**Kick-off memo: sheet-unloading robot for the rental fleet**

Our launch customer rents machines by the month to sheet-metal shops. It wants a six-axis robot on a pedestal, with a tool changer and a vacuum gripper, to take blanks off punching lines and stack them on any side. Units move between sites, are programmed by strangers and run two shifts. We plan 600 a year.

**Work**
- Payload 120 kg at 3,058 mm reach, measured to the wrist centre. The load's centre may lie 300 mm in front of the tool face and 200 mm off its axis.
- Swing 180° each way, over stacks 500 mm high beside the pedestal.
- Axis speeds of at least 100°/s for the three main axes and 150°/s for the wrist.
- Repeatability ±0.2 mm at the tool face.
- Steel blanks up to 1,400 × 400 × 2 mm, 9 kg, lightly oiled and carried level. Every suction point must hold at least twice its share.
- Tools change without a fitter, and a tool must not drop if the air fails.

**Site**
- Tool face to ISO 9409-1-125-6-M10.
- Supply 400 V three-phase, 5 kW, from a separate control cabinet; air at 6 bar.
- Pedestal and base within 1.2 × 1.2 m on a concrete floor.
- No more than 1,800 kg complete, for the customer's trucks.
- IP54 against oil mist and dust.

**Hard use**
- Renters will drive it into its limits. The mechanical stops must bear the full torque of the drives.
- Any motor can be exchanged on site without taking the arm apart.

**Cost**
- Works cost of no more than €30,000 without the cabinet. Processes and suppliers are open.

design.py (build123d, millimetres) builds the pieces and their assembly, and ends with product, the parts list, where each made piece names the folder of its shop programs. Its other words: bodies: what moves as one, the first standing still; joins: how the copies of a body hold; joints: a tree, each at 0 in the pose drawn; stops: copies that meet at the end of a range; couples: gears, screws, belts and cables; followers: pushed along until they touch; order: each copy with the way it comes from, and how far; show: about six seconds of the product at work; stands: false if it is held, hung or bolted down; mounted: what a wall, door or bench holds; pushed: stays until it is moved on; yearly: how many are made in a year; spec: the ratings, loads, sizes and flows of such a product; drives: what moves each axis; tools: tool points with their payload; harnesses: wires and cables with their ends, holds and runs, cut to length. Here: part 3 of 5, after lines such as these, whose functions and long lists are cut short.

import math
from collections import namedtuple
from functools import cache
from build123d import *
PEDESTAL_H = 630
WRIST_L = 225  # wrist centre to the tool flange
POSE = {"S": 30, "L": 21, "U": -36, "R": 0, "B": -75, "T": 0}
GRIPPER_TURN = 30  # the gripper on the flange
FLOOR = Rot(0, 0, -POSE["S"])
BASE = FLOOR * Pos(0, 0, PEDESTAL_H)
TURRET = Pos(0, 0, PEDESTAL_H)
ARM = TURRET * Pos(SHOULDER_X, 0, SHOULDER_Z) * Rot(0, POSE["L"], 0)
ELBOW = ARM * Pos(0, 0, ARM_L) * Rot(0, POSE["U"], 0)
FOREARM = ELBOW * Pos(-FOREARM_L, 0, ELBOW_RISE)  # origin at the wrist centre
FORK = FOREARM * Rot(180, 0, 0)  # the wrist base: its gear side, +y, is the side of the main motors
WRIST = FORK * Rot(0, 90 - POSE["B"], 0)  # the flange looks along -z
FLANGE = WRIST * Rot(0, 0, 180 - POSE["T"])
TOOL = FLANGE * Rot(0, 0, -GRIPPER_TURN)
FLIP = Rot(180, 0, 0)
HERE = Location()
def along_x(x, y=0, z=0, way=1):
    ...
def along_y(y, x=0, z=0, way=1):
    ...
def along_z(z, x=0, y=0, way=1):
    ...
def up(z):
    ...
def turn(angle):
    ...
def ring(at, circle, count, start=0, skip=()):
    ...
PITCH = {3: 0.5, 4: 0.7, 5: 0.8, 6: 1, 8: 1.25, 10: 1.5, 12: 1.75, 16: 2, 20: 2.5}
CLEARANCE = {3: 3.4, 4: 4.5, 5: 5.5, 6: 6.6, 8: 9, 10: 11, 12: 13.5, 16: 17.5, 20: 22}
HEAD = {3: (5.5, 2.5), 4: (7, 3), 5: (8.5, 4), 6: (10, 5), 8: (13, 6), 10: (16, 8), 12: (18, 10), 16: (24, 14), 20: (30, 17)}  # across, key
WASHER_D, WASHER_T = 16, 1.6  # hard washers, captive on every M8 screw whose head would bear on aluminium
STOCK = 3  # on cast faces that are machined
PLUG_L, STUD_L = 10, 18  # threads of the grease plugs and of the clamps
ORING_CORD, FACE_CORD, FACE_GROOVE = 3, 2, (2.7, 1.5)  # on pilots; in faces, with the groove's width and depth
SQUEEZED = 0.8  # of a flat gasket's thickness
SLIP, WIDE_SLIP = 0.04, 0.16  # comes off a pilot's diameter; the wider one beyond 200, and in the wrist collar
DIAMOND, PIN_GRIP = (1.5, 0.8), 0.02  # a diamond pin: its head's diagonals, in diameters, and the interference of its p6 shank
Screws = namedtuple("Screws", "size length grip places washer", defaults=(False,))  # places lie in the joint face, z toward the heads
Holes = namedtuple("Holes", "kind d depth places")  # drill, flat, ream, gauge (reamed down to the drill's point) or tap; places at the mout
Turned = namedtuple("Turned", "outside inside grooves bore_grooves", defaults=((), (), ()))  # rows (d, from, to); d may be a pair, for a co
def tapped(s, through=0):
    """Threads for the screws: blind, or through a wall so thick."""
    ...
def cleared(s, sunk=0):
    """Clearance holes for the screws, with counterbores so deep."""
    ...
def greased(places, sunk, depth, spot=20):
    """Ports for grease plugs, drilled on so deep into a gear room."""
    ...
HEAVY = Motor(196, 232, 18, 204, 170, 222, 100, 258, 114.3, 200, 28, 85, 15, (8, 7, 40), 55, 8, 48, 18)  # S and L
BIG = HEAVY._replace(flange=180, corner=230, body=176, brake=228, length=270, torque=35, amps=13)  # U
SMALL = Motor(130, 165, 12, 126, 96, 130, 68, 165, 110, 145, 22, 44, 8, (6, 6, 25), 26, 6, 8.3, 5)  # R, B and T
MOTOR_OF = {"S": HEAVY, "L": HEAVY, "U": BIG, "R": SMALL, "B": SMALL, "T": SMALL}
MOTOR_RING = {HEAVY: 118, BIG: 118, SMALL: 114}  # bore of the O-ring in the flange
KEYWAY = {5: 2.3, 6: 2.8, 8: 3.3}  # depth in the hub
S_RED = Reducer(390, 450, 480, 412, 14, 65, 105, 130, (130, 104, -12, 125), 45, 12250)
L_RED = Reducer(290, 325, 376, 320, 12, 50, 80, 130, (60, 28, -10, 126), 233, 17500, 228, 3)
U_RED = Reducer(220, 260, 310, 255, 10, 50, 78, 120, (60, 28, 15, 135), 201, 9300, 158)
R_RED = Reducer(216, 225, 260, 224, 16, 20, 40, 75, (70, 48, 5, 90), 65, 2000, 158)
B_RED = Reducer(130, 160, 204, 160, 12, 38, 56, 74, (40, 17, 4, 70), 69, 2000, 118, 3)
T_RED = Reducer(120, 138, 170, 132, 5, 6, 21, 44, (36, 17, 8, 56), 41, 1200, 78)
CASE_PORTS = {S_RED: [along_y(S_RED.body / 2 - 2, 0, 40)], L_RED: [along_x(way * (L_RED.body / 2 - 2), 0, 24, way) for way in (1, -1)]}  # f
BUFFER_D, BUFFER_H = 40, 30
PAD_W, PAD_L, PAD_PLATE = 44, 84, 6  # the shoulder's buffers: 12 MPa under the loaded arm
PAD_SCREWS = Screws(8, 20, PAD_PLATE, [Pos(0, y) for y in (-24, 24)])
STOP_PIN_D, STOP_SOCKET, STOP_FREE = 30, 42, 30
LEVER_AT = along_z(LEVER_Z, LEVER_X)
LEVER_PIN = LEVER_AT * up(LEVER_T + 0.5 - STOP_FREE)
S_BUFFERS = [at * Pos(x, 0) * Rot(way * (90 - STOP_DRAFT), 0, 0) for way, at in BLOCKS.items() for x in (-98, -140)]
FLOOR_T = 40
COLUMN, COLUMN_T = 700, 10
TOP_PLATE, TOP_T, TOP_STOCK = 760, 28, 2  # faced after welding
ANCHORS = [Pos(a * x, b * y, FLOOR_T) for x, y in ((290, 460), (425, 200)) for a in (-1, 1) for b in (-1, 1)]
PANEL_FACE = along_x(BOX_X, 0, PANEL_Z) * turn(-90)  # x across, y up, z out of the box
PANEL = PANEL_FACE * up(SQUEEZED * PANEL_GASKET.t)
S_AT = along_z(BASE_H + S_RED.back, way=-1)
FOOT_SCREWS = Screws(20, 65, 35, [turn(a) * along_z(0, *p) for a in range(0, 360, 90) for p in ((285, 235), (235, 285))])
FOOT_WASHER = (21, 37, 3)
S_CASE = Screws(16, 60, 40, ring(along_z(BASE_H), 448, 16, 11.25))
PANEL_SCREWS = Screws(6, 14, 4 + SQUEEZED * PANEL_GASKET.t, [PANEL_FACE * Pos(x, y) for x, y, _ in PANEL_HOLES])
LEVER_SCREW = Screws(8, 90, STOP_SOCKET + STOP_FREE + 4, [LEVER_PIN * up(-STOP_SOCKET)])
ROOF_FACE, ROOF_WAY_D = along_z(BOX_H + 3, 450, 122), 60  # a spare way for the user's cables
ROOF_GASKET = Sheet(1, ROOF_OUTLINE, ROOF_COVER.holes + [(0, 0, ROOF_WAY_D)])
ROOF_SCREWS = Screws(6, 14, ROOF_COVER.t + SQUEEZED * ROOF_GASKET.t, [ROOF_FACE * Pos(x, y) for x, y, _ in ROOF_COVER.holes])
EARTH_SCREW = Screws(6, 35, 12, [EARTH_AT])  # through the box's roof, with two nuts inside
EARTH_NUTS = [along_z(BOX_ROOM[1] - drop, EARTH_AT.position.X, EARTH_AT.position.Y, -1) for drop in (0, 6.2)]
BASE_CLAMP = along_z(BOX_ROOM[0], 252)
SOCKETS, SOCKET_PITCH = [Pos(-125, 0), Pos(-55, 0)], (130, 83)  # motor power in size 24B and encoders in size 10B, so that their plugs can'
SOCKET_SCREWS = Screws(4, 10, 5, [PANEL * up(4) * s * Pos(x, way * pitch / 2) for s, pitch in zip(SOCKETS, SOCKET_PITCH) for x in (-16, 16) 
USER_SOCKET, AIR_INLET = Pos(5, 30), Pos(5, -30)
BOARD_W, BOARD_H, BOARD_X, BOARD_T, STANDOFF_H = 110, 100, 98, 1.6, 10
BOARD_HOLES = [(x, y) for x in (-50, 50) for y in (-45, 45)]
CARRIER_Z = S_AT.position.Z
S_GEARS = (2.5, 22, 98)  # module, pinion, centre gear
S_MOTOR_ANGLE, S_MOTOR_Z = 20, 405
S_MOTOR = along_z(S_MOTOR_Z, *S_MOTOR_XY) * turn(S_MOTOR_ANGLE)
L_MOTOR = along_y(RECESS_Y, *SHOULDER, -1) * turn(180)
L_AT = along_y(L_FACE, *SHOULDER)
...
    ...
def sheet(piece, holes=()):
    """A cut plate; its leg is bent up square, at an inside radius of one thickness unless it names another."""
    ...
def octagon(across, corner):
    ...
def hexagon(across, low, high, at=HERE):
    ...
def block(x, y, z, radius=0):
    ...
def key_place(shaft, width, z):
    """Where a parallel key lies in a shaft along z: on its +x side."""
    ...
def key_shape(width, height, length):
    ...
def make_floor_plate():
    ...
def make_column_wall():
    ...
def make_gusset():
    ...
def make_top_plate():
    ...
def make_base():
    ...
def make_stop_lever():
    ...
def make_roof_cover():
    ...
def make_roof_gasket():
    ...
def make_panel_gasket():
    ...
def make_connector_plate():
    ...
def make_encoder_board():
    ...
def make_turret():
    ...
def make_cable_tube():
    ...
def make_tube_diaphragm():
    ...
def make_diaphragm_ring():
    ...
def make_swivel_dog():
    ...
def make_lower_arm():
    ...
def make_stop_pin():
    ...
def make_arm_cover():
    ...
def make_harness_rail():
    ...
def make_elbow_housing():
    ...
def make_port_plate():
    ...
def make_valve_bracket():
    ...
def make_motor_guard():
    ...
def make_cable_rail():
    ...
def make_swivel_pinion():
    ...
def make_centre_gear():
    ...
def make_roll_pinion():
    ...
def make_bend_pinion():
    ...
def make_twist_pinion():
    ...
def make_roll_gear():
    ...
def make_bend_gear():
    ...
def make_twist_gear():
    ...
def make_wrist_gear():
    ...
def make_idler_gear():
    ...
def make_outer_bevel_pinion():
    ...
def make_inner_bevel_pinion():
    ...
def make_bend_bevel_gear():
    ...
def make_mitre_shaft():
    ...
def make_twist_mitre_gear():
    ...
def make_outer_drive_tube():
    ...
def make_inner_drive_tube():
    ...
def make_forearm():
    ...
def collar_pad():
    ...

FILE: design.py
def make_wrist_collar():
    with BuildPart() as collar:
        add(spun(COLLAR_SKIN + contour(COLLAR_BORE, -1)[::-1], along_x(0)))
        add(collar_pad())
        machine([COLLAR_PAD], COLLAR_HOLES + POST_SEAT + COLLAR_PAD_HOLES)
    return collar.part


def make_hose_post():
    with BuildPart() as post:
        add(turned(HOSE_POST, POST_HOLES))
        add(hexagon(POST_FLATS, HOSE_POST.outside[0][1], POST_H), mode=Mode.INTERSECT)
    return post.part


def wrist_head():
    return rod(HEAD_D, -70, 70, along_y(0)) & drafted(-HEAD_Y - STOCK, HEAD_Y + STOCK, HEAD_D / 2, along_y(0))


def wrist_base_room():
    with BuildPart() as room:
        add(spun([(0, -120), (41, -100), (41, 30, 4), (23, 30), (23, 100), (0, 112)], along_y(0)))
        add(spun([(0, 14), (30, 14), (NECK_BORE / 2, 26), (NECK_BORE / 2, 260), (0, 280)], along_x(0)))
    return room.part


def make_wrist_base():
    spigot = (SPIGOT_D - WIDE_SLIP) / 2
    with BuildPart() as base:
        add(spun([*NECK_SKIN, (64, NECK_X - 16), (82, NECK_X - 16), (82, NECK_X), (spigot, NECK_X), (spigot, NECK_X + 5), (spigot - 1, NECK_X + 6), (0, NECK_X + 6)], along_x(0)))
        add(wrist_head())
        add(wrist_base_room(), mode=Mode.SUBTRACT)
        machine(WRIST_BASE_SEATS + [NECK_SEAT], WRIST_BASE_HOLES + NECK_HOLES)
    return base.part


@cache
def wrist_skin():
    across = along_y(0)  # x up, z across the fork
    with BuildPart() as skin:
        add(prism(lobed((B_RED.flange / 2, 46), 100), -100, 0, across) & drafted(RING_Y - STOCK, -FORK_Y - 2, 110, across * turn(90)))
        add(prism(symmetric(GEAR_COVER_EDGE), 0, 100, across) & drafted(FORK_Y + 1, GEAR_FACE_Y + STOCK, 85, across * turn(90)))
        add(prism(outlined([(-78, 0), (-80, 16), (-110, 46, 12), (-140, 30), (-144, 0), (-140, -30), (-110, -46, 12), (-80, -16)]), -66, 66, across))
        add(rod(LAY_BOSS_D, 0, 66, LAY_AT) & drafted(LAY_BOSS_Y, 70, LAY_BOSS_D / 2, across * turn(90)) & drafted(NOSE_Z, LAY_BOSS_TOP, LAY_BOSS_D / 2, HERE))
        r, nose = BARREL_D / 2, T_RED.flange / 2
        add(spun([(0, -82), (22, -86), (r, -126, 20), (r, -156, 8), (nose, -166, 4), (nose, NOSE_Z - 9), (0, NOSE_Z - 9)]) & drafted(NOSE_Z - STOCK, 0, nose, HERE))
        add([tapered(oblong((-172, -126), (-5, 5), 3), along_x(way * 60, way=way), nose - 61) for way in (1, -1)])  # ribs on the barrel
        add(tapered(oblong((-20, 20), (-15, 15), 8), STAY_PAD.at * up(-65), 65 + STOCK, 1.3))
    return skin.part


def wrist_rooms():
    """The cored bores on the bend axis, and the room of the last mitre pair."""
    bend = spun([(0, -170), (77, -130), (77, -40), (44, -20), (44, 120), (0, 142)], along_y(0))
    with BuildPart() as twist:
        add(spun([(0, -92), (18, -92), (32, -108), (32, -166), (62, -166), (62, -230), (0, -260)]))
        add(spun([(0, 0), (23, 0), (23, 120), (0, 132)], LAY_AT))
    return [bend, twist.part]


def make_wrist_housing():
    with BuildPart() as housing:
        add(wrist_skin())
        add(wrist_rooms(), mode=Mode.SUBTRACT)
        machine(WRIST_SEATS, WRIST_TOOLING + WRIST_HOLES + WRIST_JIG_HOLES)
    return housing.part


def make_bend_cover():
    seat = B_RED.pilot / 2
    with BuildPart() as cover:
        add(spun([(seat + 1, 0), *BEND_COVER_SKIN, *BEND_COVER_ROOM, (seat, BEND_SEAT_H), (seat, 2)]))
        machine(holes=BEND_COVER_HOLES)
    return cover.part


def gear_cover_skin():
    """A smooth cheek with a facet at its top, and a notch in its edge for each screw."""
    with BuildPart() as skin:
        add(tapered(symmetric(GEAR_COVER_EDGE), up(-STOCK), GEAR_COVER_H + STOCK, GEAR_COVER_DRAFT))
        split(bisect_by=Plane(Pos(FACET_X, 0, GEAR_COVER_H) * Rot(0, FACET_ANGLE, 0)), keep=Keep.BOTTOM)
        fillet(skin.edges().sort_by_distance((FACET_X, 0, GEAR_COVER_H))[0], 40)
        walls = skin.faces().filter_by(lambda face: 0 < face.normal_at().Z < 0.5)
        fillet(walls.edges().filter_by(lambda edge: edge.bounding_box().min.Z > 0), 7)
        for at in GEAR_COVER_NOTCHES:
            add(tapered(lobed((10.5, 12), 30), at * up(GEAR_COVER_H + 2) * Rot(0, 180, 0), GEAR_COVER_H - GEAR_COVER_LEDGE, 4), mode=Mode.SUBTRACT)
    return skin.part


def gear_cover_room():
    with BuildPart() as room:
        add(tapered(symmetric(GEAR_ROOM_EDGE), up(-STOCK), GEAR_ROOM_H + STOCK))
        fillet(room.edges().group_by(Axis.Z)[-1], 4)
    return room.part


def make_gear_cover():
    with BuildPart() as cover:
        add(gear_cover_skin())
        add(gear_cover_room(), mode=Mode.SUBTRACT)
        machine([GEAR_COVER_FACE, IDLER_SEAT], GEAR_COVER_HOLES + GEAR_COVER_JIG_HOLES)
    return cover.part


def make_cover_gasket():
    with BuildPart() as gasket:
        with BuildSketch():
            add(symmetric(GEAR_COVER_EDGE))
            add(symmetric(GEAR_ROOM_EDGE), mode=Mode.SUBTRACT)
            Circle(FORK_BEARING_D / 2, mode=Mode.SUBTRACT)
            with Locations(GEAR_COVER_NOTCHES):
                Circle(CLEARANCE[5] / 2, mode=Mode.SUBTRACT)
            with Locations(GEAR_COVER_DOWELS):
                Circle(CLEARANCE[6] / 2, mode=Mode.SUBTRACT)
        extrude(amount=GASKET_T)
    return gasket.part


def make_tool_flange():
    return turned(TOOL_FLANGE, [*TOOL_FLANGE_HOLES, FLANGE_ZERO_HOLE])


def make_bearing_cartridge():
    return turned(CARTRIDGE, CARTRIDGE_HOLES)


def make_idler_pin():
    return turned(IDLER_PIN)


def make_neck_spacer():
    return turned(NECK_SPACER)


def make_pinion_spacer():
    return turned(PINION_SPACER)


def make_seal_carrier():
    return turned(SEAL_CARRIER, SEAL_CARRIER_HOLES)


# ================================================================ gripper
def beam_section():
    """Outline and voids (y, z) of a 45 x 90 profile with six 8 mm slots and two ribbed cores."""
    slot = [(-4, 0), (-4, SLOT_LIP), (-9.5, SLOT_LIP), (-9.5, 7), (-5, 12.2), (5, 12.2), (9.5, 7), (9.5, SLOT_LIP), (4, SLOT_LIP), (4, 0)]
    w, h = BEAM_W / 2, BEAM_H / 2
    half = [(-w + 2, -h)] + [(a, b - h) for a, b in slot] + [(w - 2, -h), (w, -h + 2)] + [(w - b, c + a) for c in CORES for a, b in slot] + [(w, h - 2)]
    middle = [(way * y, way * z) for way in (1, -1) for y, z in ((7, -16), (14, -10), (20, -10), (20, 10), (14, 10), (7, 16))]
    corners = [[(a * (w - 6.5) + y, b * (h - 6.5) + z) for y, z in octagon(8, 1)] for a in (-1, 1) for b in (-1, 1)]
    return half + [(-y, -z) for y, z in half], [middle, *corners, *([(y, c + z) for y, z in octagon(6, 1.8)] for c in CORES)]


def profile(start, end, holes):
    outline, voids = beam_section()
    with BuildPart() as bar:
        with BuildSketch(Plane.YZ.offset(start)):
            add(outlined(outline))
            add([outlined(void) for void in voids], mode=Mode.SUBTRACT)
        extrude(amount=end - start)
        machine(holes=holes)
    return bar.part


def make_gripper_beam():
    return profile(-BEAM_L / 2, BEAM_L / 2, BEAM_HOLES)


def make_cross_arm():
    return profile(0, CROSS_ARM_L, CROSS_ARM_HOLES)


def make_tool_spacer():
    return turned(TOOL_SPACER, TOOL_SPACER_HOLES)


def make_adapter_plate():
    return sheet(ADAPTER_PLATE, ADAPTER_HOLES)


def make_ejector_bracket():
    return sheet(EJECTOR_BRACKET)


def make_middle_bracket():
    return sheet(MIDDLE_BRACKET)


def make_cup_tab():
    return sheet(CUP_TAB)


def make_sensor_post():
    return sheet(SENSOR_POST)


def make_hose_stay():
    return sheet(HOSE_STAY)


# ================================================================ bought units
def thread(d, place, depth, male=False, pitch=0):
    return {"male": male, "d": d, "pitch": pitch or PITCH[d], "from": list(place.position), "to": list((place * up(-depth)).position)}


def seen_from(at, screws):
    return screws._replace(places=[at.inverse() * p for p in screws.places])


def threads_for(screws):
    return [thread(h.d, p, h.depth) for h in tapped(screws) for p in h.places]


# mouths of the motors' sockets: power and brake, encoder
MOTOR_SOCKETS = {HEAVY: (along_x(126, 0, 196), along_x(72, 0, 242)), BIG: (along_x(112, 0, 200), along_x(72, 0, 250)), SMALL: (Pos(49, 0, 150), Pos(12, 0, 179))}


def face_groove(bore):
    width, depth = FACE_GROOVE
    return make_washer(bore + FACE_CORD - width, bore + FACE_CORD + width, depth)


def screw_ways(m):
    """Flutes along a wide body, through which its screws are reached."""
    return [rod(22, m.plate, m.brake, at) + at * turn(45 + 90 * k) * block((0, 20), (-11, 11), (m.plate, m.brake)) for k, at in enumerate(ring(HERE, m.circle, 4, 45))]


def make_motor_stator(m):
    with BuildPart() as stator:
        with BuildSketch():
            Rectangle(m.flange, m.flange)
            Circle(m.corner / 2, mode=Mode.INTERSECT)
            with PolarLocations(m.circle / 2, 4, 45):
                Circle(CLEARANCE[8 if m is SMALL else 12] / 2, mode=Mode.SUBTRACT)
        extrude(amount=m.plate)
        with BuildSketch(Plane.XY.offset(m.plate)):
            add(outlined(octagon(m.body, 0.293 * m.body), 8))
            with PolarLocations(m.body / 2, 4), GridLocations(0, m.body / 11, 1, 4):
                Rectangle(7, m.body / 28, mode=Mode.SUBTRACT)  # cooling flutes
        extrude(amount=m.stator - m.plate)
        add(spun([(0, -5), (m.pilot / 2 - 1, -5), ((m.pilot - SLIP) / 2, -4), ((m.pilot - SLIP) / 2, 0), (0, 0)]))
        shaft, drum = m.shaft / 2 + 3.55, m.body / 4 + 0.6
        add(spun([(0, -5), (shaft, -5), (shaft, 29.9), (drum, 29.9), (drum, m.stator - 19.9), (shaft, m.stator - 19.9), (shaft, m.stator), (0, m.stator)]), mode=Mode.SUBTRACT)
        add([face_groove(MOTOR_RING[m])] + screw_ways(m) * (m is HEAVY), mode=Mode.SUBTRACT)
    return stator.part


def make_motor_rotor(m):
    end, shaft, drum = m.shaft / 2 - 0.01, m.shaft / 2 + 3.5, m.body / 4
    with BuildPart() as rotor:
        add(spun([(0, 22 - m.reach), (m.end / 2, 22 - m.reach), (m.end / 2, -m.reach), (end - 1, -m.reach), (end, 1 - m.reach), (end, -m.shoulder), (shaft, -m.shoulder), (shaft, 30), (drum, 30),
                  (drum, m.stator - 20), (shaft, m.stator - 20), (shaft, m.stator + 12), (drum, m.stator + 12), (drum, m.stator + 18), (shaft, m.stator + 18),
                  (shaft, m.brake + 10), (26, m.brake + 10), (26, m.brake + 12), (0, m.brake + 12)]))  # magnet drum, brake disc, code disc
        add(key_place(m.shaft, m.key[0], -m.key_at) * key_shape(m.key[0] - 0.02, *m.key[1:]))
    return rotor.part


def make_motor_brake(m):
    shaft, disc, r = m.shaft / 2 + 4, m.body / 4 + 1, m.body / 2 - 1
    with BuildPart() as brake:
        add(spun([(shaft, m.stator), (r, m.stator), (r, m.brake, 5), (shaft, m.brake), (shaft, m.stator + 18.2), (disc, m.stator + 18.2), (disc, m.stator + 11.8), (shaft, m.stator + 11.8)]))
        if m is HEAVY:
            add(screw_ways(m), mode=Mode.SUBTRACT)
        if m is not SMALL:
            with BuildSketch(Plane.XY.offset(m.brake)):
                with GridLocations(9, 0, m.body // 11 - 1, 1):
                    Rectangle(4, m.body)  # fins
                Circle(m.cap / 2 + 3, mode=Mode.SUBTRACT)
            extrude(amount=-6, mode=Mode.SUBTRACT)
        add(spun([(0, -30), (13, -30), (13, -14), (11.5, -14), (11.5, 0), (0, 0)], MOTOR_SOCKETS[m][0]))
    return brake.part


def make_motor_encoder(m):
    with BuildPart() as encoder:
        add(spun([(28, m.brake), (m.cap / 2, m.brake), (m.cap / 2 - 1, m.length, 6), (0, m.length), (0, m.brake + 14), (28, m.brake + 14)]))
        add(spun([(0, -25), (10.5, -25), (10.5, -11), (8.5, -11), (8.5, 0), (0, 0)], MOTOR_SOCKETS[m][1]))
        for at in ring(up(m.length), m.cap - 22, 4, 45):  # the cap's sunk screws
            add([at * up(-3) * make_washer(5.5, 7, 3), hexagon(2.5, -2, 0, at)], mode=Mode.SUBTRACT)
    return encoder.part


def pilot_radius(d):
    return (d - (WIDE_SLIP if d > 200 else SLIP)) / 2


def make_reducer_case(r, at, screws, sunk=0, access=(), holes=()):
    """access: the carrier's screws that are driven through the end wall. holes: for a cover."""
    bore, pilot, body = r.carrier / 2 + 0.05, pilot_radius(r.pilot), (r.body - SLIP) / 2
    groove = r.back + 8
    with BuildPart() as case:
        add(spun([(bore, r.start), (body - 0.5, r.start), (body, r.start + 0.5), (body, r.front), (r.flange / 2 - 1, r.front), (r.flange / 2, r.front + 1), (r.flange / 2, r.back), (pilot, r.back),
                  (pilot, groove - 2), (r.pilot / 2 - 2.5, groove - 2), (r.pilot / 2 - 2.5, groove + 2), (pilot, groove + 2), (pilot, r.length - 1), (pilot - 1, r.length), (bore, r.length),
                  (bore, 0.75 * r.length), (bore - 3, 0.75 * r.length), (bore - 3, 0.5 * r.length), (bore, 0.5 * r.length)]))
        if r.end:
            add(up(r.length - r.end) * make_washer(r.sleeve[0], r.carrier + 2, r.end))
        for place in access:
            add(rod(18, r.length - r.end, r.length, place), mode=Mode.SUBTRACT)
        machine(holes=cleared(seen_from(at, screws)._replace(grip=min(screws.grip, r.back - r.front)), sunk) + list(holes))
        if r in CASE_PORTS:
            machine(holes=greased(CASE_PORTS[r], 2, body - bore, 16))
    return case.part


def make_reducer_carrier(r, holes):
    rim, bore = pilot_radius(r.carrier), r.sleeve[0] / 2 + 0.05
    low, high, back = 0.5 * r.length - 0.05, 0.75 * r.length + 0.05, r.length - r.end - 1
    with BuildPart() as carrier:
        add(spun([(bore, 0), (rim - 1, 0), (rim, 1), (rim, low), (rim - 3, low), (rim - 3, high), (rim, high), (rim, back), (bore, back),
                  (bore, high), (bore + 8, high), (bore + 8, low), (bore, low)]))
        if r.ring:
            add(face_groove(r.ring), mode=Mode.SUBTRACT)
        machine(holes=holes)
    return carrier.part


def make_reducer_input(r, key=0, flange=None):
    """The input gear: keyed, or with a flange (d, from, to, screws) for a spur gear."""
    d, bore, low, high = r.sleeve
    with BuildPart() as sleeve:
        add(rod(d, low, high))
        add(rod(d + 16, 0.5 * r.length, 0.75 * r.length))
        if flange:
            add(rod(flange[0] - SLIP, *flange[1:3]))
            add([rod(flange[3].size, flange[1] - flange[2], 0, p) for p in flange[3].places], mode=Mode.SUBTRACT)
        add(rod(bore + 0.02, low, high), mode=Mode.SUBTRACT)
        if r is R_RED:
            add(rod(67, high - 6, high), mode=Mode.SUBTRACT)  # clears the bend gear's hub and its bearing's inner ring
        if key:
            add(block((0, bore / 2 + KEYWAY[key]), (-key / 2, key / 2), (low, high)), mode=Mode.SUBTRACT)
    return sleeve.part


def make_o_ring(bore, cord=FACE_CORD):
    with BuildPart() as o_ring:
        Torus((bore + cord) / 2, cord / 2)
    return o_ring.part


@cache
def make_bearing_ring(name, outer):
    bore, outside, width = BEARINGS[name]
    middle, ball = (bore + outside) / 4, (outside - bore) / 8
    gap = 0.02 * outer
    split = middle - ball / 2 + gap
    race = [(split, 0), (split, width * 0.3 + gap), (split - ball / 2, width * 0.3 + gap), (split - ball / 2, width * 0.7 - gap), (split, width * 0.7 - gap), (split, width)]
    if not outer:
        return spun([*contour([(bore, 0, width)], -1)[::-1], *race])
    shield = middle + ball / 2
    return spun([*contour([(outside, 0, width)])[::-1], (shield, 0), (shield, 0.3), (split, 0.3), *race[1:-1], (split, width - 0.3), (shield, width - 0.3), (shield, width)])


def make_shaft_seal(bore, outside, width):
    r, lip = outside / 2, bore / 2 - 0.3
    return spun([(r, 0), (r, width), (lip + 1, width), (lip, width / 2), (lip + 1.5, 2), (lip + 3, 2), (lip + 3, width - 2), (r - 2, width - 2), (r - 2, 0)])


@cache
def make_circlip(groove, t, width):
    with BuildPart() as clip:
        with BuildSketch():
            Circle(groove / 2 + width)
            with Locations((groove / 2 + width / 2, 0)):
                RectangleRounded(width + 2.6, 4 * width, 1)
            Circle(groove / 2, mode=Mode.SUBTRACT)
            Rectangle(groove, width, align=(Align.MIN, Align.CENTER), mode=Mode.SUBTRACT)
        extrude(amount=t)
    return clip.part


def make_snap_ring(groove, way=1):
    """way: 1 on a shaft, -1 in a bore."""
    with BuildPart() as snap_ring:
        add(make_washer(*sorted((groove, groove + 4.6 * way)), 1.5))
        add(block((0, groove), (-2, 2), (0, 1.5)), mode=Mode.SUBTRACT)
    return snap_ring.part


def make_sealing_cap():
    r = (T_GEAR.blank.inside[-1][0] + 0.2) / 2  # with the press allowance of DIN 3760
    return spun([(0, 0), (r - 0.6, 0), (r, 0.5), (r, 7), (r - 2, 7), (r - 2, 2), (0, 2)])

@cache
def make_screw(size, length, washer):
    head, key = HEAD[size]
    with BuildPart() as screw:
        add(spun([(0, -length), (size / 2 - 0.4, -length), (size / 2, 0.4 - length), (size / 2, 0), (head / 2, 0), (head / 2, 0.9 * size), (head / 2 - 0.1 * size, size), (0, size)]))
        add(hexagon(key, 0.45 * size, size), mode=Mode.SUBTRACT)
        if washer:
            add(rod(WASHER_D, -WASHER_T, 0))
    return screw.part


@cache
def make_nut(size, across, height, insert=0):
    with BuildPart() as nut:
        add([hexagon(across, 0, height), rod(across - 1, 0, height + insert)])
        add(rod(size, 0, height + insert), mode=Mode.SUBTRACT)
    return nut.part


def make_washer(bore, outside, t):
    return spun([(bore / 2, 0), (outside / 2, 0), (outside / 2, t), (bore / 2, t)])


def make_dowel(d, length):
    return turned(Turned([(d, 0, length)]))


def make_diamond_pin(d, shank, head):
    """Its head keeps two lands, on x. It gives along y, which is set toward the joint's pilot or round dowel."""
    long, short = (d * share / 2 for share in DIAMOND)
    with BuildPart() as pin:
        add(turned(Turned([(d + PIN_GRIP, 0, shank), (d - SLIP, shank, shank + head)])))
        with BuildSketch(Plane.XY.offset(shank)):
            Circle(d)
            Polygon((long, 0), (0, short), (-long, 0), (0, -short), align=None, mode=Mode.SUBTRACT)
        extrude(amount=head, mode=Mode.SUBTRACT)
    return pin.part


def make_spring_pin(d, wall, length):
    with BuildPart() as pin:
        add(turned(Turned([(d, 0, length)], [(d - 2 * wall, 0, length)])))
        add(block((0, d), (-0.4, 0.4), (0, length)), mode=Mode.SUBTRACT)
    return pin.part


def make_anchor_bolt():
    with BuildPart() as bolt:
        add([rod(20, -FLOOR_T, 34), rod(44, 0, 4), hexagon(30, 4, 22)])
    return bolt.part


def make_grease_plug():
    with BuildPart() as plug:
        add([rod(10, -PLUG_L, 0), rod(14, 0, 3)])
        add(hexagon(5, -2, 3), mode=Mode.SUBTRACT)
    return plug.part


def make_buffer():
    return spun([(0, -14), (5, -14), (5, 0), (BUFFER_D / 2, 0), (BUFFER_D / 2, BUFFER_H, 3), (0, BUFFER_H)])


def make_buffer_pad():
    with BuildPart() as pad:
        add(block((-PAD_W / 2, PAD_W / 2), (-PAD_L / 2, PAD_L / 2), (0, BUFFER_H), 4))
        fillet(pad.edges().group_by(Axis.Z)[-1], 2)
        machine(holes=cleared(PAD_SCREWS, BUFFER_H - PAD_PLATE))
    return pad.part


def make_flush_plug():
    with BuildPart() as plug:
        add(rod(10, -PLUG_L, 0))
        add(hexagon(5, -5, 0), mode=Mode.SUBTRACT)
    return plug.part


def make_air_elbow():
    with BuildPart() as elbow:
        add([rod(10, -7, 0), hexagon(14, 0, 6), rod(13, 6, 24), rod(12, 0, 20, along_x(0, 0, 17))])
    return elbow.part


def make_clamp(bore):
    with BuildPart() as clamp:
        add([rod(10, -STUD_L, 0), hexagon(19, 0, CLAMP_H - bore / 2), rod(bore + 10, -14, 14, along_x(0, 0, CLAMP_H))])
        add(block((-10, 10), (-bore / 2 - 11, bore / 2 + 11), (CLAMP_H - 5, CLAMP_H + 5), 3))  # hinge and latch
        add(rod(bore, -15, 15, along_x(0, 0, CLAMP_H)), mode=Mode.SUBTRACT)
    return clamp.part


def make_ball_clamp(joint):
    with BuildPart() as clamp:
        add([rod(10, -STUD_L, 0), hexagon(19, 0, 12), joint * make_clamp(HOSE_D)])
        with Locations((0, 0, BALL_H)):
            Sphere(14)
    return clamp.part


def make_panel_socket(pitch):
    """pitch: of its screws."""
    flange, hood, insert = ((-pitch / 2 - more, pitch / 2 + more) for more in (5, -5, -9.5))
    with BuildPart() as socket:
        add([block((-21.5, 21.5), flange, (0, 5), 4), block((-21.5, 21.5), hood, (5, 29), 5), block((-17, 17), insert, (-14, 0))])
        add(block((-17, 17), insert, (16, 29), 2), mode=Mode.SUBTRACT)
        add([rod(8, -26, 26, along_x(0, y / 2, 12)) for y in hood])  # locking lever pivots
        add([rod(4.5, 0, 5, Pos(x, y)) for x in (-16, 16) for y in (-pitch / 2, pitch / 2)], mode=Mode.SUBTRACT)
    return socket.part


def make_bulkhead(bore):
    with BuildPart() as bulkhead:
        add([rod(20, -18, 22), hexagon(27, 0, 7)])
        add(rod(bore, 8, 22), mode=Mode.SUBTRACT)
    return bulkhead.part


def make_standoff():
    with BuildPart() as standoff:
        add([rod(3, -4, 0), hexagon(5.5, 0, STANDOFF_H)])
        add(rod(3, STANDOFF_H - 7, STANDOFF_H), mode=Mode.SUBTRACT)
    return standoff.part


def make_port_cap():
    return spun([(0, 14), (9.7, 14), (9.7, -9), (10.4, -9), (11.4, -4.6), (10.9, -4.05), (10.9, 0), (17, 0), (17, 18, 3), (0, 18)])


TOOL_AIR = ("lock", "unlock", "left", "middle", "right")  # the changer's piston and the three ejectors
VALVE_PORTS = {**{line: along_x(56, 18 * k - 18, 22) for k, line in enumerate(TOOL_AIR)},
               "signal": along_x(56, -60, 52), "air in": along_y(116, 22, 20), "signal in": along_y(-116, 18, 30, -1)}
REGULATOR_AT = along_y(VALVE_PAD.position.Y - 4, *REGULATOR, -1) * turn(-25)
REGULATOR_PORTS = [along_y(way * 30, 0, 20, way) for way in (-1, 1)]  # in, out


def make_valve_island():
    with BuildPart() as island:
        add(block((-46, 46), (-106, 106), (0, 42), 4))
        add([block((-42, 42), (y - 8, y + 8), (42, 72), 2) for y in range(-18, 91, 18)] + [block((-46, 46), (-100, -32), (42, 68), 4)])
        add([rod(14, -12, 0, at) for at in VALVE_PORTS.values()])
        machine(holes=tapped(seen_from(VALVE_AT, VALVE_SCREWS)))
    return island.part


def make_regulator():
    with BuildPart() as regulator:
        add(spun([(0, -STUD_L), (5, -STUD_L), (5, 0), (18, 0), (18, 34), (23, 34), (23, 52, 3), (0, 54)]))
        add([rod(17, -18, 0, at) for at in REGULATOR_PORTS])
    return regulator.part


MODULE_PORTS = {line: MODULE * Pos(20 * (k % 2) - 10, 18 * (k // 2 - 1), 6) for k, line in enumerate((*TOOL_AIR, "signal"))}
TOOL_PORTS = [turn(a) * along_x(CHANGER_D / 2 + 10, 0, -322) for a in (235, 290, 335, 200)]  # three ejectors, the sheet sensor
SWITCH_PORTS = [turn(a) * along_x(CHANGER_D / 2 + 10, 0, -322) for a in (224, 279, 324)]  # the ejectors' vacuum switches


def make_changer_master():
    r, (low, high) = CHANGER_D / 2, RING_Z
    with BuildPart() as master:
        add(spun([(0, 6 - WRIST_L), (39, 6 - WRIST_L), (40 - SLIP / 2, 5 - WRIST_L), (40 - SLIP / 2, -WRIST_L), (84, -WRIST_L), (84, high), (RING_BORE / 2, high), (RING_BORE / 2, low), (r - 1, low),
                  (r, low - 1), (r, MASTER_Z + 1), (r - 1, MASTER_Z), (40, MASTER_Z), (38, MASTER_Z - 24), (0, MASTER_Z - 24)]))
        add(rod(10, -8, 0, turn(GRIPPER_TURN) * Pos(62.5, 0, -WRIST_L)), mode=Mode.SUBTRACT)
        machine(holes=cleared(CHANGER_SCREWS, 29))
    return master.part


def make_changer_ring():
    r, bore, low, high, y = CHANGER_D / 2, RING_BORE / 2 + RING_PLAY, RING_Z[0] + RING_PLAY, RING_Z[1] - RING_PLAY, MODULE.position.Y
    (x0, _, z0), (x1, _, z1) = ((MODULE * Pos(x, 0)).position for x in (-24, 22))
    with BuildPart() as swivel:
        add(spun([(bore, low), (r - 1, low), (r, low + 1), (r, high, 3), (bore, high)]))
        add(prism(outlined([(STAY_X, 40), (STAY_X, y - 28), (36, y - 28), (36, 75)]), low + 1, high - 3))  # lug for the stay
        with BuildSketch(Plane.XZ.offset(28 - y)):
            add(outlined([(36, high - 3), (x0 - 12, high - 3), (x0, z0), (x1, z1), (x1 - 4, z1 - 4), (58, z1 - 4), (58, low + 1), (36, low + 1)]))
        extrude(amount=-56)
        add([rod(13, -8, 0, at) for at in MODULE_PORTS.values()])
        add(rod(10, z1 - 12, z1, Pos(STAY_X - 5, y + 12)))  # plunger of the interlock valve, which only the tool stand presses
        machine(holes=tapped(RING_SCREWS))
    return swivel.part


def make_changer_tool_side():
    r = CHANGER_D / 2
    with BuildPart() as half:
        add(spun([(0, MASTER_Z - 24), (38, MASTER_Z - 24), (40, MASTER_Z), (r - 1, MASTER_Z), (r, MASTER_Z - 1), (r, CHANGER_Z, 2), (0, CHANGER_Z)]))
        add([rod(12, -14, 0, at) for at in TOOL_PORTS] + [rod(8, -14, 0, at) for at in SWITCH_PORTS])
        machine(holes=tapped(SPACER_SCREWS))
    return half.part


EJECTOR_SWITCH, EJECTOR_IN, *EJECTOR_OUT = (along_x(34, y, 12) for y in (-24, 0, 50, 30))  # each of the two nozzles has its outlet
CUP_FEEDS = [(0, 0), (1, 0), (1, 1), (2, 1), (0, 1), (2, 0)]  # ejector and outlet of each cup


def make_ejector():
    with BuildPart() as ejector:
        add(block((4, 26), (-62, 62), (0, 24), 5))
        add([spun([(0, 0), (24, 0), (24, 34, 4), (11, 34), (11, 28), (0, 28)], Pos(0, y)) for y in SILENCERS])
        add(rod(8, -10, 0, EJECTOR_SWITCH))  # of the vacuum switches
        add([rod(11, -10, 0, at) for at in (EJECTOR_IN, *EJECTOR_OUT)])
        add([rod(6, -7, 0, at) for at in (EJECTOR_IN, *EJECTOR_OUT)], mode=Mode.SUBTRACT)
        machine(holes=tapped(seen_from(EJECTOR_AT[0], EJECTOR_SCREWS._replace(places=EJECTOR_SCREWS.places[:2]))))
    return ejector.part


CUP_H, STEM_THREAD, STEM_TOP = 22, 10, 16
STEM_PORT = along_x(18, 0, 11)


def make_cup_stem():
    neck = CUP_H - CUP_DROP
    with BuildPart() as stem:
        add([rod(12, -BRACKET_T, STEM_THREAD), hexagon(17, -BRACKET_T - 6, -BRACKET_T), rod(8, neck, STEM_TOP), hexagon(14, neck, neck + 8)])
        add(rod(5, STEM_TOP - 6, STEM_TOP), mode=Mode.SUBTRACT)
    return stem.part


def make_stem_elbow():
    with BuildPart() as elbow:
        add([rod(5, -4, 0), hexagon(8, 0, 4), rod(11, 4, 18), rod(10, -18, 0, STEM_PORT)])
    return elbow.part


def make_suction_cup():
    return spun([(r, z - CUP_DROP) for r, z in ((2, CUP_H), (7, CUP_H), (7, 18), (19, 13), (12, 8), (20, 1), (20, 0), (18.5, 0), (10, 8), (16.5, 13), (2, 17))])


def make_slot_nut():
    with BuildPart() as nut:
        with BuildSketch(Plane.YZ):
            add(outlined([(-6.75, 0), (-6.75, -4), (-4.5, -6.4), (4.5, -6.4), (6.75, -4), (6.75, 0), (3.9, 0), (3.9, 1.2), (-3.9, 1.2), (-3.9, 0)]))
        extrude(amount=11, both=True)
        add(rod(8, -7, 2), mode=Mode.SUBTRACT)
    return nut.part


def make_tie_mount():
    with BuildPart() as mount:
        add(block((-7, 7), (-8, 8), (0, TIE_MOUNT_H), 2))
        add(block((-3, 3), (-9, 9), (2, 4.2)), mode=Mode.SUBTRACT)
        with BuildSketch(Plane.YZ):
            add(outlined([(3, 0), (3, -9), (3.6, -9), (4.5, -SLOT_LIP - 0.6), (3.95, -SLOT_LIP - 0.05), (3.95, 0)]))
            mirror(about=Plane.YZ)
        extrude(amount=5, both=True)
    return mount.part


def make_end_cap(width, height, peg):
    with BuildPart() as cap:
        add([block((-height / 2, height / 2), (-width / 2, width / 2), (0, 5), 3), block((-peg[0] / 2, peg[0] / 2), (-peg[1] / 2, peg[1] / 2), (-9, 0), 1)])
    return cap.part


def make_sheet_sensor():
    with BuildPart() as sensor:
        add([rod(18, -40, 30), hexagon(24, -5, 0), rod(12, 30, 42), rod(12, 0, 10, along_x(0, 0, -31, -1))])
    return sensor.part


# ================================================================ where the drive parts lie
def meshed(angle, wheel_teeth, pinion_teeth):
    """The turn of a pinion that stands at this angle round its wheel."""
    return angle + 180 + 180 / pinion_teeth + angle * wheel_teeth / pinion_teeth


MOTORS = {"S": TURRET * S_MOTOR, "L": TURRET * L_MOTOR, "U": ELBOW * U_MOTOR, **{axis: ELBOW * at * turn(180) for axis, at in WRIST_MOTORS.items()}}
ROTORS = {"S": MOTORS["S"] * turn(meshed(S_MOTOR_ANGLE, S_GEARS[2], S_GEARS[1]) - S_MOTOR_ANGLE), "L": MOTORS["L"] * turn(180), "U": MOTORS["U"] * turn(45),
          **{axis: ELBOW * WRIST_MOTORS[axis] * turn(meshed(a, ELBOW_GEARS[2], ELBOW_GEARS[1])) for axis, a in MOTOR_ANGLE.items()}}
PINION_ENDS = {axis: ROTORS[axis] * FLIP * up(gear.blank.outside[-1][2]) for axis, gear in {"S": S_PINION, **PINIONS}.items()}
CASES = {"S": BASE * S_AT, "L": ARM * L_ON_ARM, "U": ELBOW * U_ON_ELBOW, "R": ELBOW * R_AT, "B": WRIST * B_AT, "T": WRIST * T_AT}
CARRIERS = {"S": TURRET * S_AT, "L": TURRET * L_AT, "U": ARM * U_ON_ARM, "R": FOREARM * along_x(ROOT_X), "B": FORK * B_AT, "T": FLANGE * T_AT}
CARRIER_SCREWS = {"S": seen_from(S_AT, S_CARRIER), "L": seen_from(L_AT, L_CARRIER), "U": seen_from(U_ON_ARM, U_CARRIER), "R": seen_from(along_x(ROOT_X), R_CARRIER),
                  "B": seen_from(B_AT, B_CARRIER), "T": seen_from(T_AT, FLANGE_SCREWS)}
REDUCERS = {"S": S_RED, "L": L_RED, "U": U_RED, "R": R_RED, "B": B_RED, "T": T_RED}
FACE_RINGS = {**{f"{axis} motor": (MOTOR_RING[m], MOTORS[axis]) for axis, m in MOTOR_OF.items()}, **{f"{axis} carrier": (r.ring, CARRIERS[axis]) for axis, r in REDUCERS.items() if r.ring}}
CABLE_TUBE_AT = TURRET * up(TUBE_SEAT_Z - CABLE_TUBE.outside[-1][1])
S_FLANGE = (160, -12, -2, seen_from(S_AT, CENTRE_GEAR_SCREWS))
R_FLANGE = (100, 78, 90, seen_from(R_AT, R_GEAR_SCREWS))
SHAFTS = FOREARM * along_x(0)  # both drive tubes and their bevel pinions
BEND_SHAFT = FORK * along_y(0, way=-1) * turn(180 / BEND_BEVEL.teeth)
CROSS_TURN = 180 / MITRE_SHAFT.teeth - 90 + POSE["B"]
CROSS_SHAFT, LAY_SHAFT = WRIST * CROSS_AT * turn(CROSS_TURN), WRIST * LAY_AT * turn(CROSS_TURN)
IDLER_SHAFT = WRIST * IDLER_AT * turn(180 / IDLER.teeth - CROSS_TURN)
TWIST_SHAFT = WRIST * along_z(-2 * SPUR_STEP, way=-1) * turn(180 / TWIST_MITRE.teeth - CROSS_TURN)
SMALL_BEARINGS = [SHAFTS * up(32), SHAFTS * up(72), CROSS_SHAFT * up(30), CROSS_SHAFT * up(68), LAY_SHAFT * up(30), LAY_SHAFT * up(68)]
SMALL_BEVELS = [(SHAFTS, INNER_PINION), (BEND_SHAFT, BEND_BEVEL), (CROSS_SHAFT, MITRE_SHAFT), (LAY_SHAFT, MITRE_SHAFT), (TWIST_SHAFT, TWIST_MITRE)]
KEYS, LONG_KEYS = ([at * key_place(17, 5, gear.key[0]) for at, gear in SMALL_BEVELS if gear.key and gear.key[1] == length] for length in (16, 40))
CIRCLIPS = [at * up(gear.shaft.grooves[0][1]) for at, gear in SMALL_BEVELS] + [IDLER_SHAFT * up(IDLER_PIN.grooves[0][1])]
SHIMS, LARGE_SHIMS = ([at * up(z) for at, gear in bevels for z in (gear.shaft.outside[0][2], gear.shaft.grooves[0][1] - SHIM)] for bevels in (SMALL_BEVELS, [(SHAFTS, OUTER_PINION)]))
STACK = ELBOW * GEARS_AT
STOP_PINS = [ARM * at for at in U_STOPS] + [BASE * LEVER_PIN]
TUBE_MOUTH = CABLE_TUBE_AT * up(CABLE_TUBE.outside[-1][2])
OUTER_PINS = [SHAFTS * along_x(way * 11, 0, OUTER_PINION.pin[1], way) for way in (1, -1)]
INNER_PIN = SHAFTS * along_x(-12, 0, INNER_PINION.pin[1])
COVER_PINS = [WRIST * GEAR_FACE * Pos(*p, -9) for p in GEAR_COVER_DOWELS]  # a round one and a diamond
# two to each gear room, to fill it and to vent it: the piece that holds them, its body, their places
PLUGGED = {"S case": ("base", [CASES["S"] * at for at in CASE_PORTS[S_RED]]), "turret": ("turret", [TURRET * TURRET_PLUG]), "L case": ("lower arm", [CASES["L"] * at for at in CASE_PORTS[L_RED]]),
           "lower arm": ("lower arm", [ARM * ARM_PLUG]), "elbow": ("elbow", [ELBOW * at for at in ELBOW_PLUGS]), "wrist base": ("forearm", [FORK * HEAD_PLUG]),
           "barrel": ("wrist", [WRIST * at for at in BARREL_PLUGS])}
GREASE_PLUGS = [(group, at) for group, (_, places) in PLUGGED.items() for at in places]
FLUSH_PLUGS = [ELBOW * RIM_PLUG * up(-1), WRIST * BEND_COVER_AT * up(BEND_COVER_H), *(WRIST * GEAR_COVER_AT * at * up(-0.5) for at in GEAR_COVER_PLUGS)]
HARNESS_CLAMPS = [BASE * BASE_CLAMP, *(TURRET * at for at in TURRET_CLAMPS), *(ARM * at for at in RAIL_CLAMPS), *(ELBOW * at for at in GUARD_CLAMPS)]
HOSE_CLAMPS = [ELBOW * ELBOW_HOSE_CLAMP, FOREARM * POST_AT * up(POST_H) * POST_JOINT, WRIST * STAY_CLAMP * STAY_JOINT]
CLAMP_NUTS = [at * up(-plate.t) * FLIP for at, plate in zip((*HARNESS_CLAMPS[4:], HOSE_CLAMPS[0], WRIST * STAY_CLAMP, ELBOW * REGULATOR_AT),
                                                            (HARNESS_RAIL, HARNESS_RAIL, GUARD, GUARD, VALVE_BRACKET, HOSE_STAY, VALVE_BRACKET))]
BOARD_AT = BASE * PANEL * Pos(BOARD_X, 0, -STANDOFF_H) * FLIP
WALLS = [FLOOR * turn(a) * Pos(-COLUMN / 2, COLUMN_T - COLUMN / 2, FLOOR_T) * Plane.XZ.location for a in range(0, 360, 90)]
GUSSETS = [FLOOR * turn(a) * Pos(COLUMN / 2, COLUMN_T / 2, FLOOR_T) * Plane.XZ.location for a in (0, 180)]

# each set of screws: its body, its frame, the screws
SCREWED = {
    "foot": ("base", BASE * up(FOOT_WASHER[2]), FOOT_SCREWS), "S case": ("base", BASE, S_CASE), "panel": ("base", BASE, PANEL_SCREWS), "sockets": ("base", BASE, SOCKET_SCREWS),
    "earth": ("base", BASE, EARTH_SCREW), "board": ("base", BOARD_AT, Screws(3, 6, BOARD_T, [Pos(*p) for p in BOARD_HOLES])),
    "lever": ("base", BASE, LEVER_SCREW), "roof cover": ("base", BASE, ROOF_SCREWS), "buffers": ("turret", TURRET, BUFFER_SCREWS),
    "centre gear": ("S input", TURRET, CENTRE_GEAR_SCREWS), "S carrier": ("turret", TURRET, S_CARRIER), "S motor": ("turret", TURRET, S_MOTOR_SCREWS),
    "cable tube": ("turret", TURRET, TUBE_SCREWS), "L carrier": ("turret", TURRET, L_CARRIER), "L motor": ("turret", TURRET, L_MOTOR_SCREWS),
    "L case": ("lower arm", ARM, L_CASE), "U carrier": ("lower arm", ARM, U_CARRIER), "arm cover": ("lower arm", ARM, COVER_SCREWS), "rail": ("lower arm", ARM, RAIL_SCREWS),
    "stops": ("lower arm", ARM, STOP_SCREWS),
    "U case": ("elbow", ELBOW, U_CASE), "R case": ("elbow", ELBOW, R_CASE), "U motor": ("elbow", ELBOW, U_MOTOR_SCREWS), "wrist motors": ("elbow", ELBOW, WRIST_MOTOR_SCREWS),
    "port plate": ("elbow", ELBOW, PORT_SCREWS), "valve bracket": ("elbow", ELBOW, VALVE_PAD_SCREWS), "valve island": ("elbow", ELBOW, VALVE_SCREWS), "guard": ("elbow", ELBOW, GUARD_SCREWS),
    "cable rail": ("elbow", ELBOW, CABLE_RAIL_SCREWS), "roll gear": ("R input", ELBOW, R_GEAR_SCREWS),
    "S pinion": ("S rotor", PINION_ENDS["S"], Screws(8, 20, 4, [HERE])), "R pinion": ("R rotor", PINION_ENDS["R"], Screws(6, 60, 3, [HERE])),
    "B pinion": ("B rotor", PINION_ENDS["B"], Screws(6, 40, 3, [HERE])), "T pinion": ("T rotor", PINION_ENDS["T"], Screws(6, 20, 3, [HERE])),
    "R carrier": ("forearm", FOREARM, R_CARRIER), "collar": ("forearm", FOREARM, COLLAR_SCREWS), "neck": ("forearm", FORK, NECK_SCREWS), "seal carrier": ("forearm", FOREARM, SEAL_CARRIER_SCREWS),
    "B carrier": ("forearm", FORK, B_CARRIER), "cross cartridge": ("forearm", FORK, CROSS_SCREWS),
    "B case": ("wrist", WRIST, B_CASE), "T case": ("wrist", WRIST, T_CASE), "lay cartridge": ("wrist", WRIST, LAY_SCREWS), "gear cover": ("wrist", WRIST, GEAR_COVER_SCREWS),
    "bend cover": ("wrist", WRIST, BEND_COVER_SCREWS), "stay": ("wrist", WRIST, STAY_SCREWS), "ring": ("wrist", WRIST, RING_SCREWS),
    "flange": ("tool", TOOL, FLANGE_SCREWS), "changer": ("tool", TOOL, CHANGER_SCREWS), "spacer": ("tool", TOOL, SPACER_SCREWS),
    "adapter": ("tool", TOOL, ADAPTER_SCREWS), "beam": ("tool", TOOL, BEAM_SCREWS), "brackets": ("tool", TOOL, BRACKET_SCREWS), "tabs": ("tool", TOOL, TAB_SCREWS),
    "sensor post": ("tool", TOOL, SENSOR_POST_SCREWS), "ejectors": ("tool", TOOL, EJECTOR_SCREWS),
}
BEAM_NUTS, ARM_NUTS = BRACKET_SCREWS.places + SENSOR_POST_SCREWS.places + TAB_SCREWS.places[:4], TAB_SCREWS.places[4:] + ADAPTER_SCREWS.places
SLOT_NUTS = [TOOL * p * up(-SLOT_LIP) for p in BEAM_NUTS + ARM_NUTS]
BEAM_CAPS = [TOOL * along_x(way * BEAM_L / 2, BEAM_Y, BEAM_Z, way) for way in (-1, 1)] + [TOOL * along_y(BEAM_BACK + CROSS_ARM_L, x, BEAM_Z) for x in CROSS_ARMS]


def screws(size, length, washer=False):
    """Every screw of this kind, in its place."""
    return [frame * place * up(s.grip + WASHER_T * washer) * make_screw(size, length, washer)
            for _, frame, s in SCREWED.values() if (s.size, s.length, s.washer) == (size, length, washer) for place in s.places]


def face_rings(bore):
    """Every O-ring of this bore, in the groove of its motor or carrier."""
    return [at * up(FACE_GROOVE[1] - FACE_CORD / 2) * make_o_ring(bore) for size, at in FACE_RINGS.values() if size == bore]


def copies(places, piece):
    return [place * piece for place in places]


if __name__ == "__main__":
    heavy, small = [MOTORS[axis] for axis in "SL"], [MOTORS[axis] for axis in "RBT"]
    assembly = Compound(children=[
        FLOOR * make_floor_plate(),  # Floor plate-1
        *copies(WALLS, make_column_wall()),  # Column wall
        *copies(GUSSETS, make_gusset()),  # Gusset
        FLOOR * up(PEDESTAL_H - TOP_T) * make_top_plate(),  # Top plate-1
        *copies([FLOOR * at for at in ANCHORS], make_anchor_bolt()),  # Anchor bolt
        BASE * make_base(),  # Base-1
        *copies([BASE * at for at in EARTH_NUTS], make_nut(6, 10, 5.2)),  # Earth nut
        BASE * PANEL_FACE * make_panel_gasket(),  # Panel gasket-1
        BASE * PANEL * make_connector_plate(),  # Connector plate-1
        BASE * PANEL * up(4) * SOCKETS[0] * make_panel_socket(SOCKET_PITCH[0]),  # Panel socket-1
        BASE * PANEL * up(4) * SOCKETS[1] * make_panel_socket(SOCKET_PITCH[1]),  # Encoder socket-1
        BASE * PANEL * up(4) * USER_SOCKET * make_bulkhead(15),  # User socket-1
        BASE * PANEL * up(4) * AIR_INLET * make_bulkhead(10),  # Air inlet-1
        *copies([BASE * PANEL * at * FLIP for at in (USER_SOCKET, AIR_INLET)], make_nut(20, 27, 5)),  # Panel nut
        *copies([BOARD_AT * Pos(*p, -STANDOFF_H) for p in BOARD_HOLES], make_standoff()),  # Standoff
        BOARD_AT * make_encoder_board(),  # Encoder board-1
        BASE * ROOF_FACE * make_roof_gasket(),  # Roof gasket-1
        BASE * ROOF_FACE * up(SQUEEZED * ROOF_GASKET.t) * make_roof_cover(),  # Roof cover-1
        BASE * LEVER_AT * make_stop_lever(),  # Stop lever-1
        *copies([BASE * at for at in S_BUFFERS], make_buffer()),  # Swivel buffer
        BASE * up(162) * FLIP * make_shaft_seal(100, 120, 12),  # Swivel seal-1
        TURRET * make_turret(),  # Turret-1
        TURRET * DOG_AT * make_swivel_dog(),  # Swivel dog-1
        CABLE_TUBE_AT * make_cable_tube(),  # Cable tube-1
        TUBE_MOUTH * make_tube_diaphragm(),  # Tube diaphragm-1
        TUBE_MOUTH * up(SQUEEZED * DIAPHRAGM.t) * make_diaphragm_ring(),  # Diaphragm ring-1
        TURRET * up(CARRIER_Z + 12) * make_centre_gear(),  # Centre gear-1
        *copies([TURRET * at for at in L_BUFFERS], make_buffer_pad()),  # Shoulder buffer
        ARM * make_lower_arm(),  # Lower arm-1
        ARM * COVER_AT * make_arm_cover(),  # Arm cover-1
        ARM * RAIL_AT * make_harness_rail(),  # Harness rail-1
        *copies(STOP_PINS, make_stop_pin()),  # Stop pin
        *copies([ARM * at for at in U_STOPS], make_washer(STOP_PIN_D, BUFFER_D, STOP_FREE)),  # Elbow buffer
        ELBOW * make_elbow_housing(),  # Elbow housing-1
        ELBOW * PORT_AT * make_port_plate(),  # Port plate-1
        ELBOW * PORT_AT * Pos(*PORTS[0], 4) * make_port_cap(),  # Red port cap-1
        *copies([ELBOW * PORT_AT * Pos(*p, 4) for p in PORTS[1:]], make_port_cap()),  # Port cap
        ELBOW * PORT_AT * AIR_PORT * make_air_elbow(),  # Air elbow-1
        *copies(FLUSH_PLUGS, make_flush_plug()),  # Flush plug
        ELBOW * GUARD_AT * make_motor_guard(),  # Motor guard-1
        ELBOW * CABLE_RAIL_AT * make_cable_rail(),  # Cable rail-1
        ELBOW * VALVE_BRACKET_AT * make_valve_bracket(),  # Valve bracket-1
        ELBOW * VALVE_AT * make_valve_island(),  # Valve island-1
        ELBOW * REGULATOR_AT * make_regulator(),  # Regulator-1
        *copies(heavy, make_motor_stator(HEAVY)),  # Main motor stator
        *copies([ROTORS[axis] for axis in "SL"], make_motor_rotor(HEAVY)),  # Main motor rotor
        *copies(heavy, make_motor_brake(HEAVY)),  # Main motor brake
        *copies(heavy, make_motor_encoder(HEAVY)),  # Main motor encoder
        MOTORS["U"] * make_motor_stator(BIG),  # Elbow motor stator-1
        ROTORS["U"] * make_motor_rotor(BIG),  # Elbow motor rotor-1
        MOTORS["U"] * make_motor_brake(BIG),  # Elbow motor brake-1
        MOTORS["U"] * make_motor_encoder(BIG),  # Elbow motor encoder-1
        *copies(small, make_motor_stator(SMALL)),  # Wrist motor stator
        *copies([ROTORS[axis] for axis in "RBT"], make_motor_rotor(SMALL)),  # Wrist motor rotor
        *copies(small, make_motor_brake(SMALL)),  # Wrist motor brake
        *copies(small, make_motor_encoder(SMALL)),  # Wrist motor encoder
        ROTORS["S"] * FLIP * make_swivel_pinion(),  # Swivel pinion-1
        ROTORS["R"] * FLIP * make_roll_pinion(),  # Roll pinion-1
        ROTORS["B"] * FLIP * make_bend_pinion(),  # Bend pinion-1
        ROTORS["T"] * FLIP * make_twist_pinion(),  # Twist pinion-1
        *copies([PINION_ENDS["S"], *(at * up(STOP_FREE) for at in STOP_PINS)], make_washer(8.4, 38, 4)),  # Large end washer
        *copies([PINION_ENDS[axis] for axis in "RBT"], make_washer(6.4, 30, 3)),  # End washer
        CASES["S"] * make_reducer_case(S_RED, S_AT, S_CASE, 52),  # S reducer case-1
        CASES["L"] * make_reducer_case(L_RED, L_ON_ARM, L_CASE),  # L reducer case-1
        CASES["U"] * make_reducer_case(U_RED, U_ON_ELBOW, U_CASE),  # U reducer case-1
        CASES["R"] * make_reducer_case(R_RED, R_AT, R_CASE),  # R reducer case-1
        CASES["B"] * make_reducer_case(B_RED, B_AT, B_CASE, access=[CASES["B"].inverse() * FORK * p for p in B_CARRIER.places], holes=tapped(seen_from(B_AT, BEND_COVER_SCREWS))),  # B reducer case-1
        CASES["T"] * make_reducer_case(T_RED, T_AT, T_CASE, 7),  # T reducer case-1
        CARRIERS["S"] * make_reducer_carrier(S_RED, tapped(CARRIER_SCREWS["S"])),  # S reducer carrier-1
        CARRIERS["L"] * make_reducer_carrier(L_RED, tapped(CARRIER_SCREWS["L"])),  # L reducer carrier-1
        CARRIERS["U"] * make_reducer_carrier(U_RED, tapped(CARRIER_SCREWS["U"])),  # U reducer carrier-1
        CARRIERS["R"] * make_reducer_carrier(R_RED, tapped(CARRIER_SCREWS["R"])),  # R reducer carrier-1
        CARRIERS["B"] * make_reducer_carrier(B_RED, cleared(CARRIER_SCREWS["B"], 15) + [Holes("ream", 10, 13, [B_AT.inverse() * B_DOWEL * FLIP])]),  # B reducer carrier-1
        CARRIERS["T"] * make_reducer_carrier(T_RED, tapped(CARRIER_SCREWS["T"]) + [Holes("ream", 6, 8, [T_AT.inverse() * T_DOWEL * FLIP])]),  # T reducer carrier-1
        CARRIERS["S"] * make_reducer_input(S_RED, flange=S_FLANGE),  # S reducer input-1
        CARRIERS["L"] * make_reducer_input(L_RED, 8),  # L reducer input-1
        CASES["U"] * make_reducer_input(U_RED, 8),  # U reducer input-1
        CASES["R"] * make_reducer_input(R_RED, flange=R_FLANGE),  # R reducer input-1
        BEND_SHAFT * up(-B_AT.position.Y) * make_reducer_input(B_RED, 5),  # B reducer input-1
        TWIST_SHAFT * up(T_FACE - 2 * SPUR_STEP) * FLIP * make_reducer_input(T_RED, 5),  # T reducer input-1
        CASES["S"] * up(S_RED.back + 8) * make_o_ring(S_RED.pilot - 5, ORING_CORD),  # S O-ring-1
        CASES["L"] * up(L_RED.back + 8) * make_o_ring(L_RED.pilot - 5, ORING_CORD),  # L O-ring-1
        CASES["U"] * up(U_RED.back + 8) * make_o_ring(U_RED.pilot - 5, ORING_CORD),  # U O-ring-1
        CASES["R"] * up(R_RED.back + 8) * make_o_ring(R_RED.pilot - 5, ORING_CORD),  # R O-ring-1
        CASES["B"] * up(B_RED.back + 8) * make_o_ring(B_RED.pilot - 5, ORING_CORD),  # B O-ring-1
        CASES["T"] * up(T_RED.back + 8) * make_o_ring(T_RED.pilot - 5, ORING_CORD),  # T O-ring-1
        *face_rings(78),  # O-ring 78
        *face_rings(114),  # O-ring 114
        *face_rings(118),  # O-ring 118
        *face_rings(158),  # O-ring 158
        *face_rings(228),  # O-ring 228
        CABLE_TUBE_AT * up(sum(CABLE_TUBE.grooves[0][1:]) / 2) * make_o_ring(CABLE_TUBE.grooves[0][0]),  # Tube O-ring-1
        STACK * make_roll_gear(),  # Roll gear-1
        STACK * make_bend_gear(),  # Bend gear-1
        STACK * make_twist_gear(),  # Twist gear-1
        STACK * make_bearing_ring("6811", True),  # Bearing 6811 outer-1
        STACK * make_bearing_ring("6811", False),  # Bearing 6811 inner-1
        STACK * up(TWIST_BEARING) * make_bearing_ring("6907", True),  # Bearing 6907 outer-1
        STACK * up(TWIST_BEARING) * make_bearing_ring("6907", False),  # Bearing 6907 inner-1
        STACK * FLIP * make_snap_ring(B_GEAR.blank.grooves[0][0]),  # Snap ring 55-1
        STACK * up(TWIST_BEARING) * FLIP * make_snap_ring(T_GEAR.blank.grooves[0][0]),  # Snap ring 35-1
        STACK * up(B_GEAR.blank.bore_grooves[0][1]) * make_snap_ring(B_GEAR.blank.bore_grooves[0][0], -1),  # Bore snap ring-1
        STACK * up(ROLL_SEAL) * FLIP * make_shaft_seal(60, 72, 7),  # Roll gear seal-1
        STACK * up(BEND_SEAL) * FLIP * make_shaft_seal(40, 55, 7),  # Bend gear seal-1
        STACK * up(T_GEAR.blank.inside[-1][1]) * make_sealing_cap(),  # Sealing cap-1
        FOREARM * make_forearm(),  # Forearm-1
        FOREARM * make_wrist_collar(),  # Wrist collar-1
        FOREARM * POST_AT * make_hose_post(),  # Hose post-1
        FORK * make_wrist_base(),  # Wrist base-1
        SHAFTS * make_outer_drive_tube(),  # Outer drive tube-1
        SHAFTS * make_inner_drive_tube(),  # Inner drive tube-1
        SHAFTS * make_outer_bevel_pinion(),  # Outer bevel pinion-1
        SHAFTS * make_inner_bevel_pinion(),  # Inner bevel pinion-1
        *copies(OUTER_PINS, make_spring_pin(8, 1.5, 10)),  # Tube pin
        INNER_PIN * make_spring_pin(6, 1.2, 24),  # Cross pin-1
        *copies([SHAFTS * up(x) for x in NECK_BEARINGS], make_bearing_ring("6209", True)),  # Bearing 6209 outer
        *copies([SHAFTS * up(x) for x in NECK_BEARINGS], make_bearing_ring("6209", False)),  # Bearing 6209 inner
        SHAFTS * make_neck_spacer(),  # Neck spacer-1
        SHAFTS * make_pinion_spacer(),  # Pinion spacer-1
        SHAFTS * up(OUTER_PINION.shaft.grooves[0][1]) * make_circlip(42.5, 1.75, 4.7),  # Large circlip-1
        SHAFTS * make_seal_carrier(),  # Seal carrier-1
        SHAFTS * up(194) * make_shaft_seal(45, 62, 8),  # Wrist seal-1
        *copies(SMALL_BEARINGS, make_bearing_ring("6003", True)),  # Bearing 6003 outer
        *copies(SMALL_BEARINGS, make_bearing_ring("6003", False)),  # Bearing 6003 inner
        *copies(KEYS, key_shape(5, 5, 16)),  # Key
        *copies(LONG_KEYS, key_shape(5, 5, 40)),  # Long key
        *copies(SHIMS, make_washer(17.1, 24, SHIM)),  # Shim
        *copies(LARGE_SHIMS, make_washer(45.1, 55, SHIM)),  # Large shim
        *copies(CIRCLIPS, make_circlip(16.2, 1, 2.3)),  # Circlip
        BEND_SHAFT * make_bend_bevel_gear(),  # Bend bevel gear-1
        *copies([CROSS_SHAFT, LAY_SHAFT], make_mitre_shaft()),  # Mitre shaft
        *copies([CROSS_SHAFT, LAY_SHAFT], make_wrist_gear()),  # Wrist gear
        *copies([FORK * CROSS_AT, WRIST * LAY_AT], make_bearing_cartridge()),  # Bearing cartridge
        IDLER_SHAFT * make_idler_gear(),  # Idler gear-1
        IDLER_SHAFT * make_idler_pin(),  # Idler pin-1
        IDLER_SHAFT * up(84) * make_bearing_ring("6203", True),  # Bearing 6203 outer-1
        IDLER_SHAFT * up(84) * make_bearing_ring("6203", False),  # Bearing 6203 inner-1
        TWIST_SHAFT * make_twist_mitre_gear(),  # Twist mitre gear-1
        WRIST * make_wrist_housing(),  # Wrist housing-1
        WRIST * CROSS_AT * up(68) * make_bearing_ring("6816", True),  # Bearing 6816 outer-1
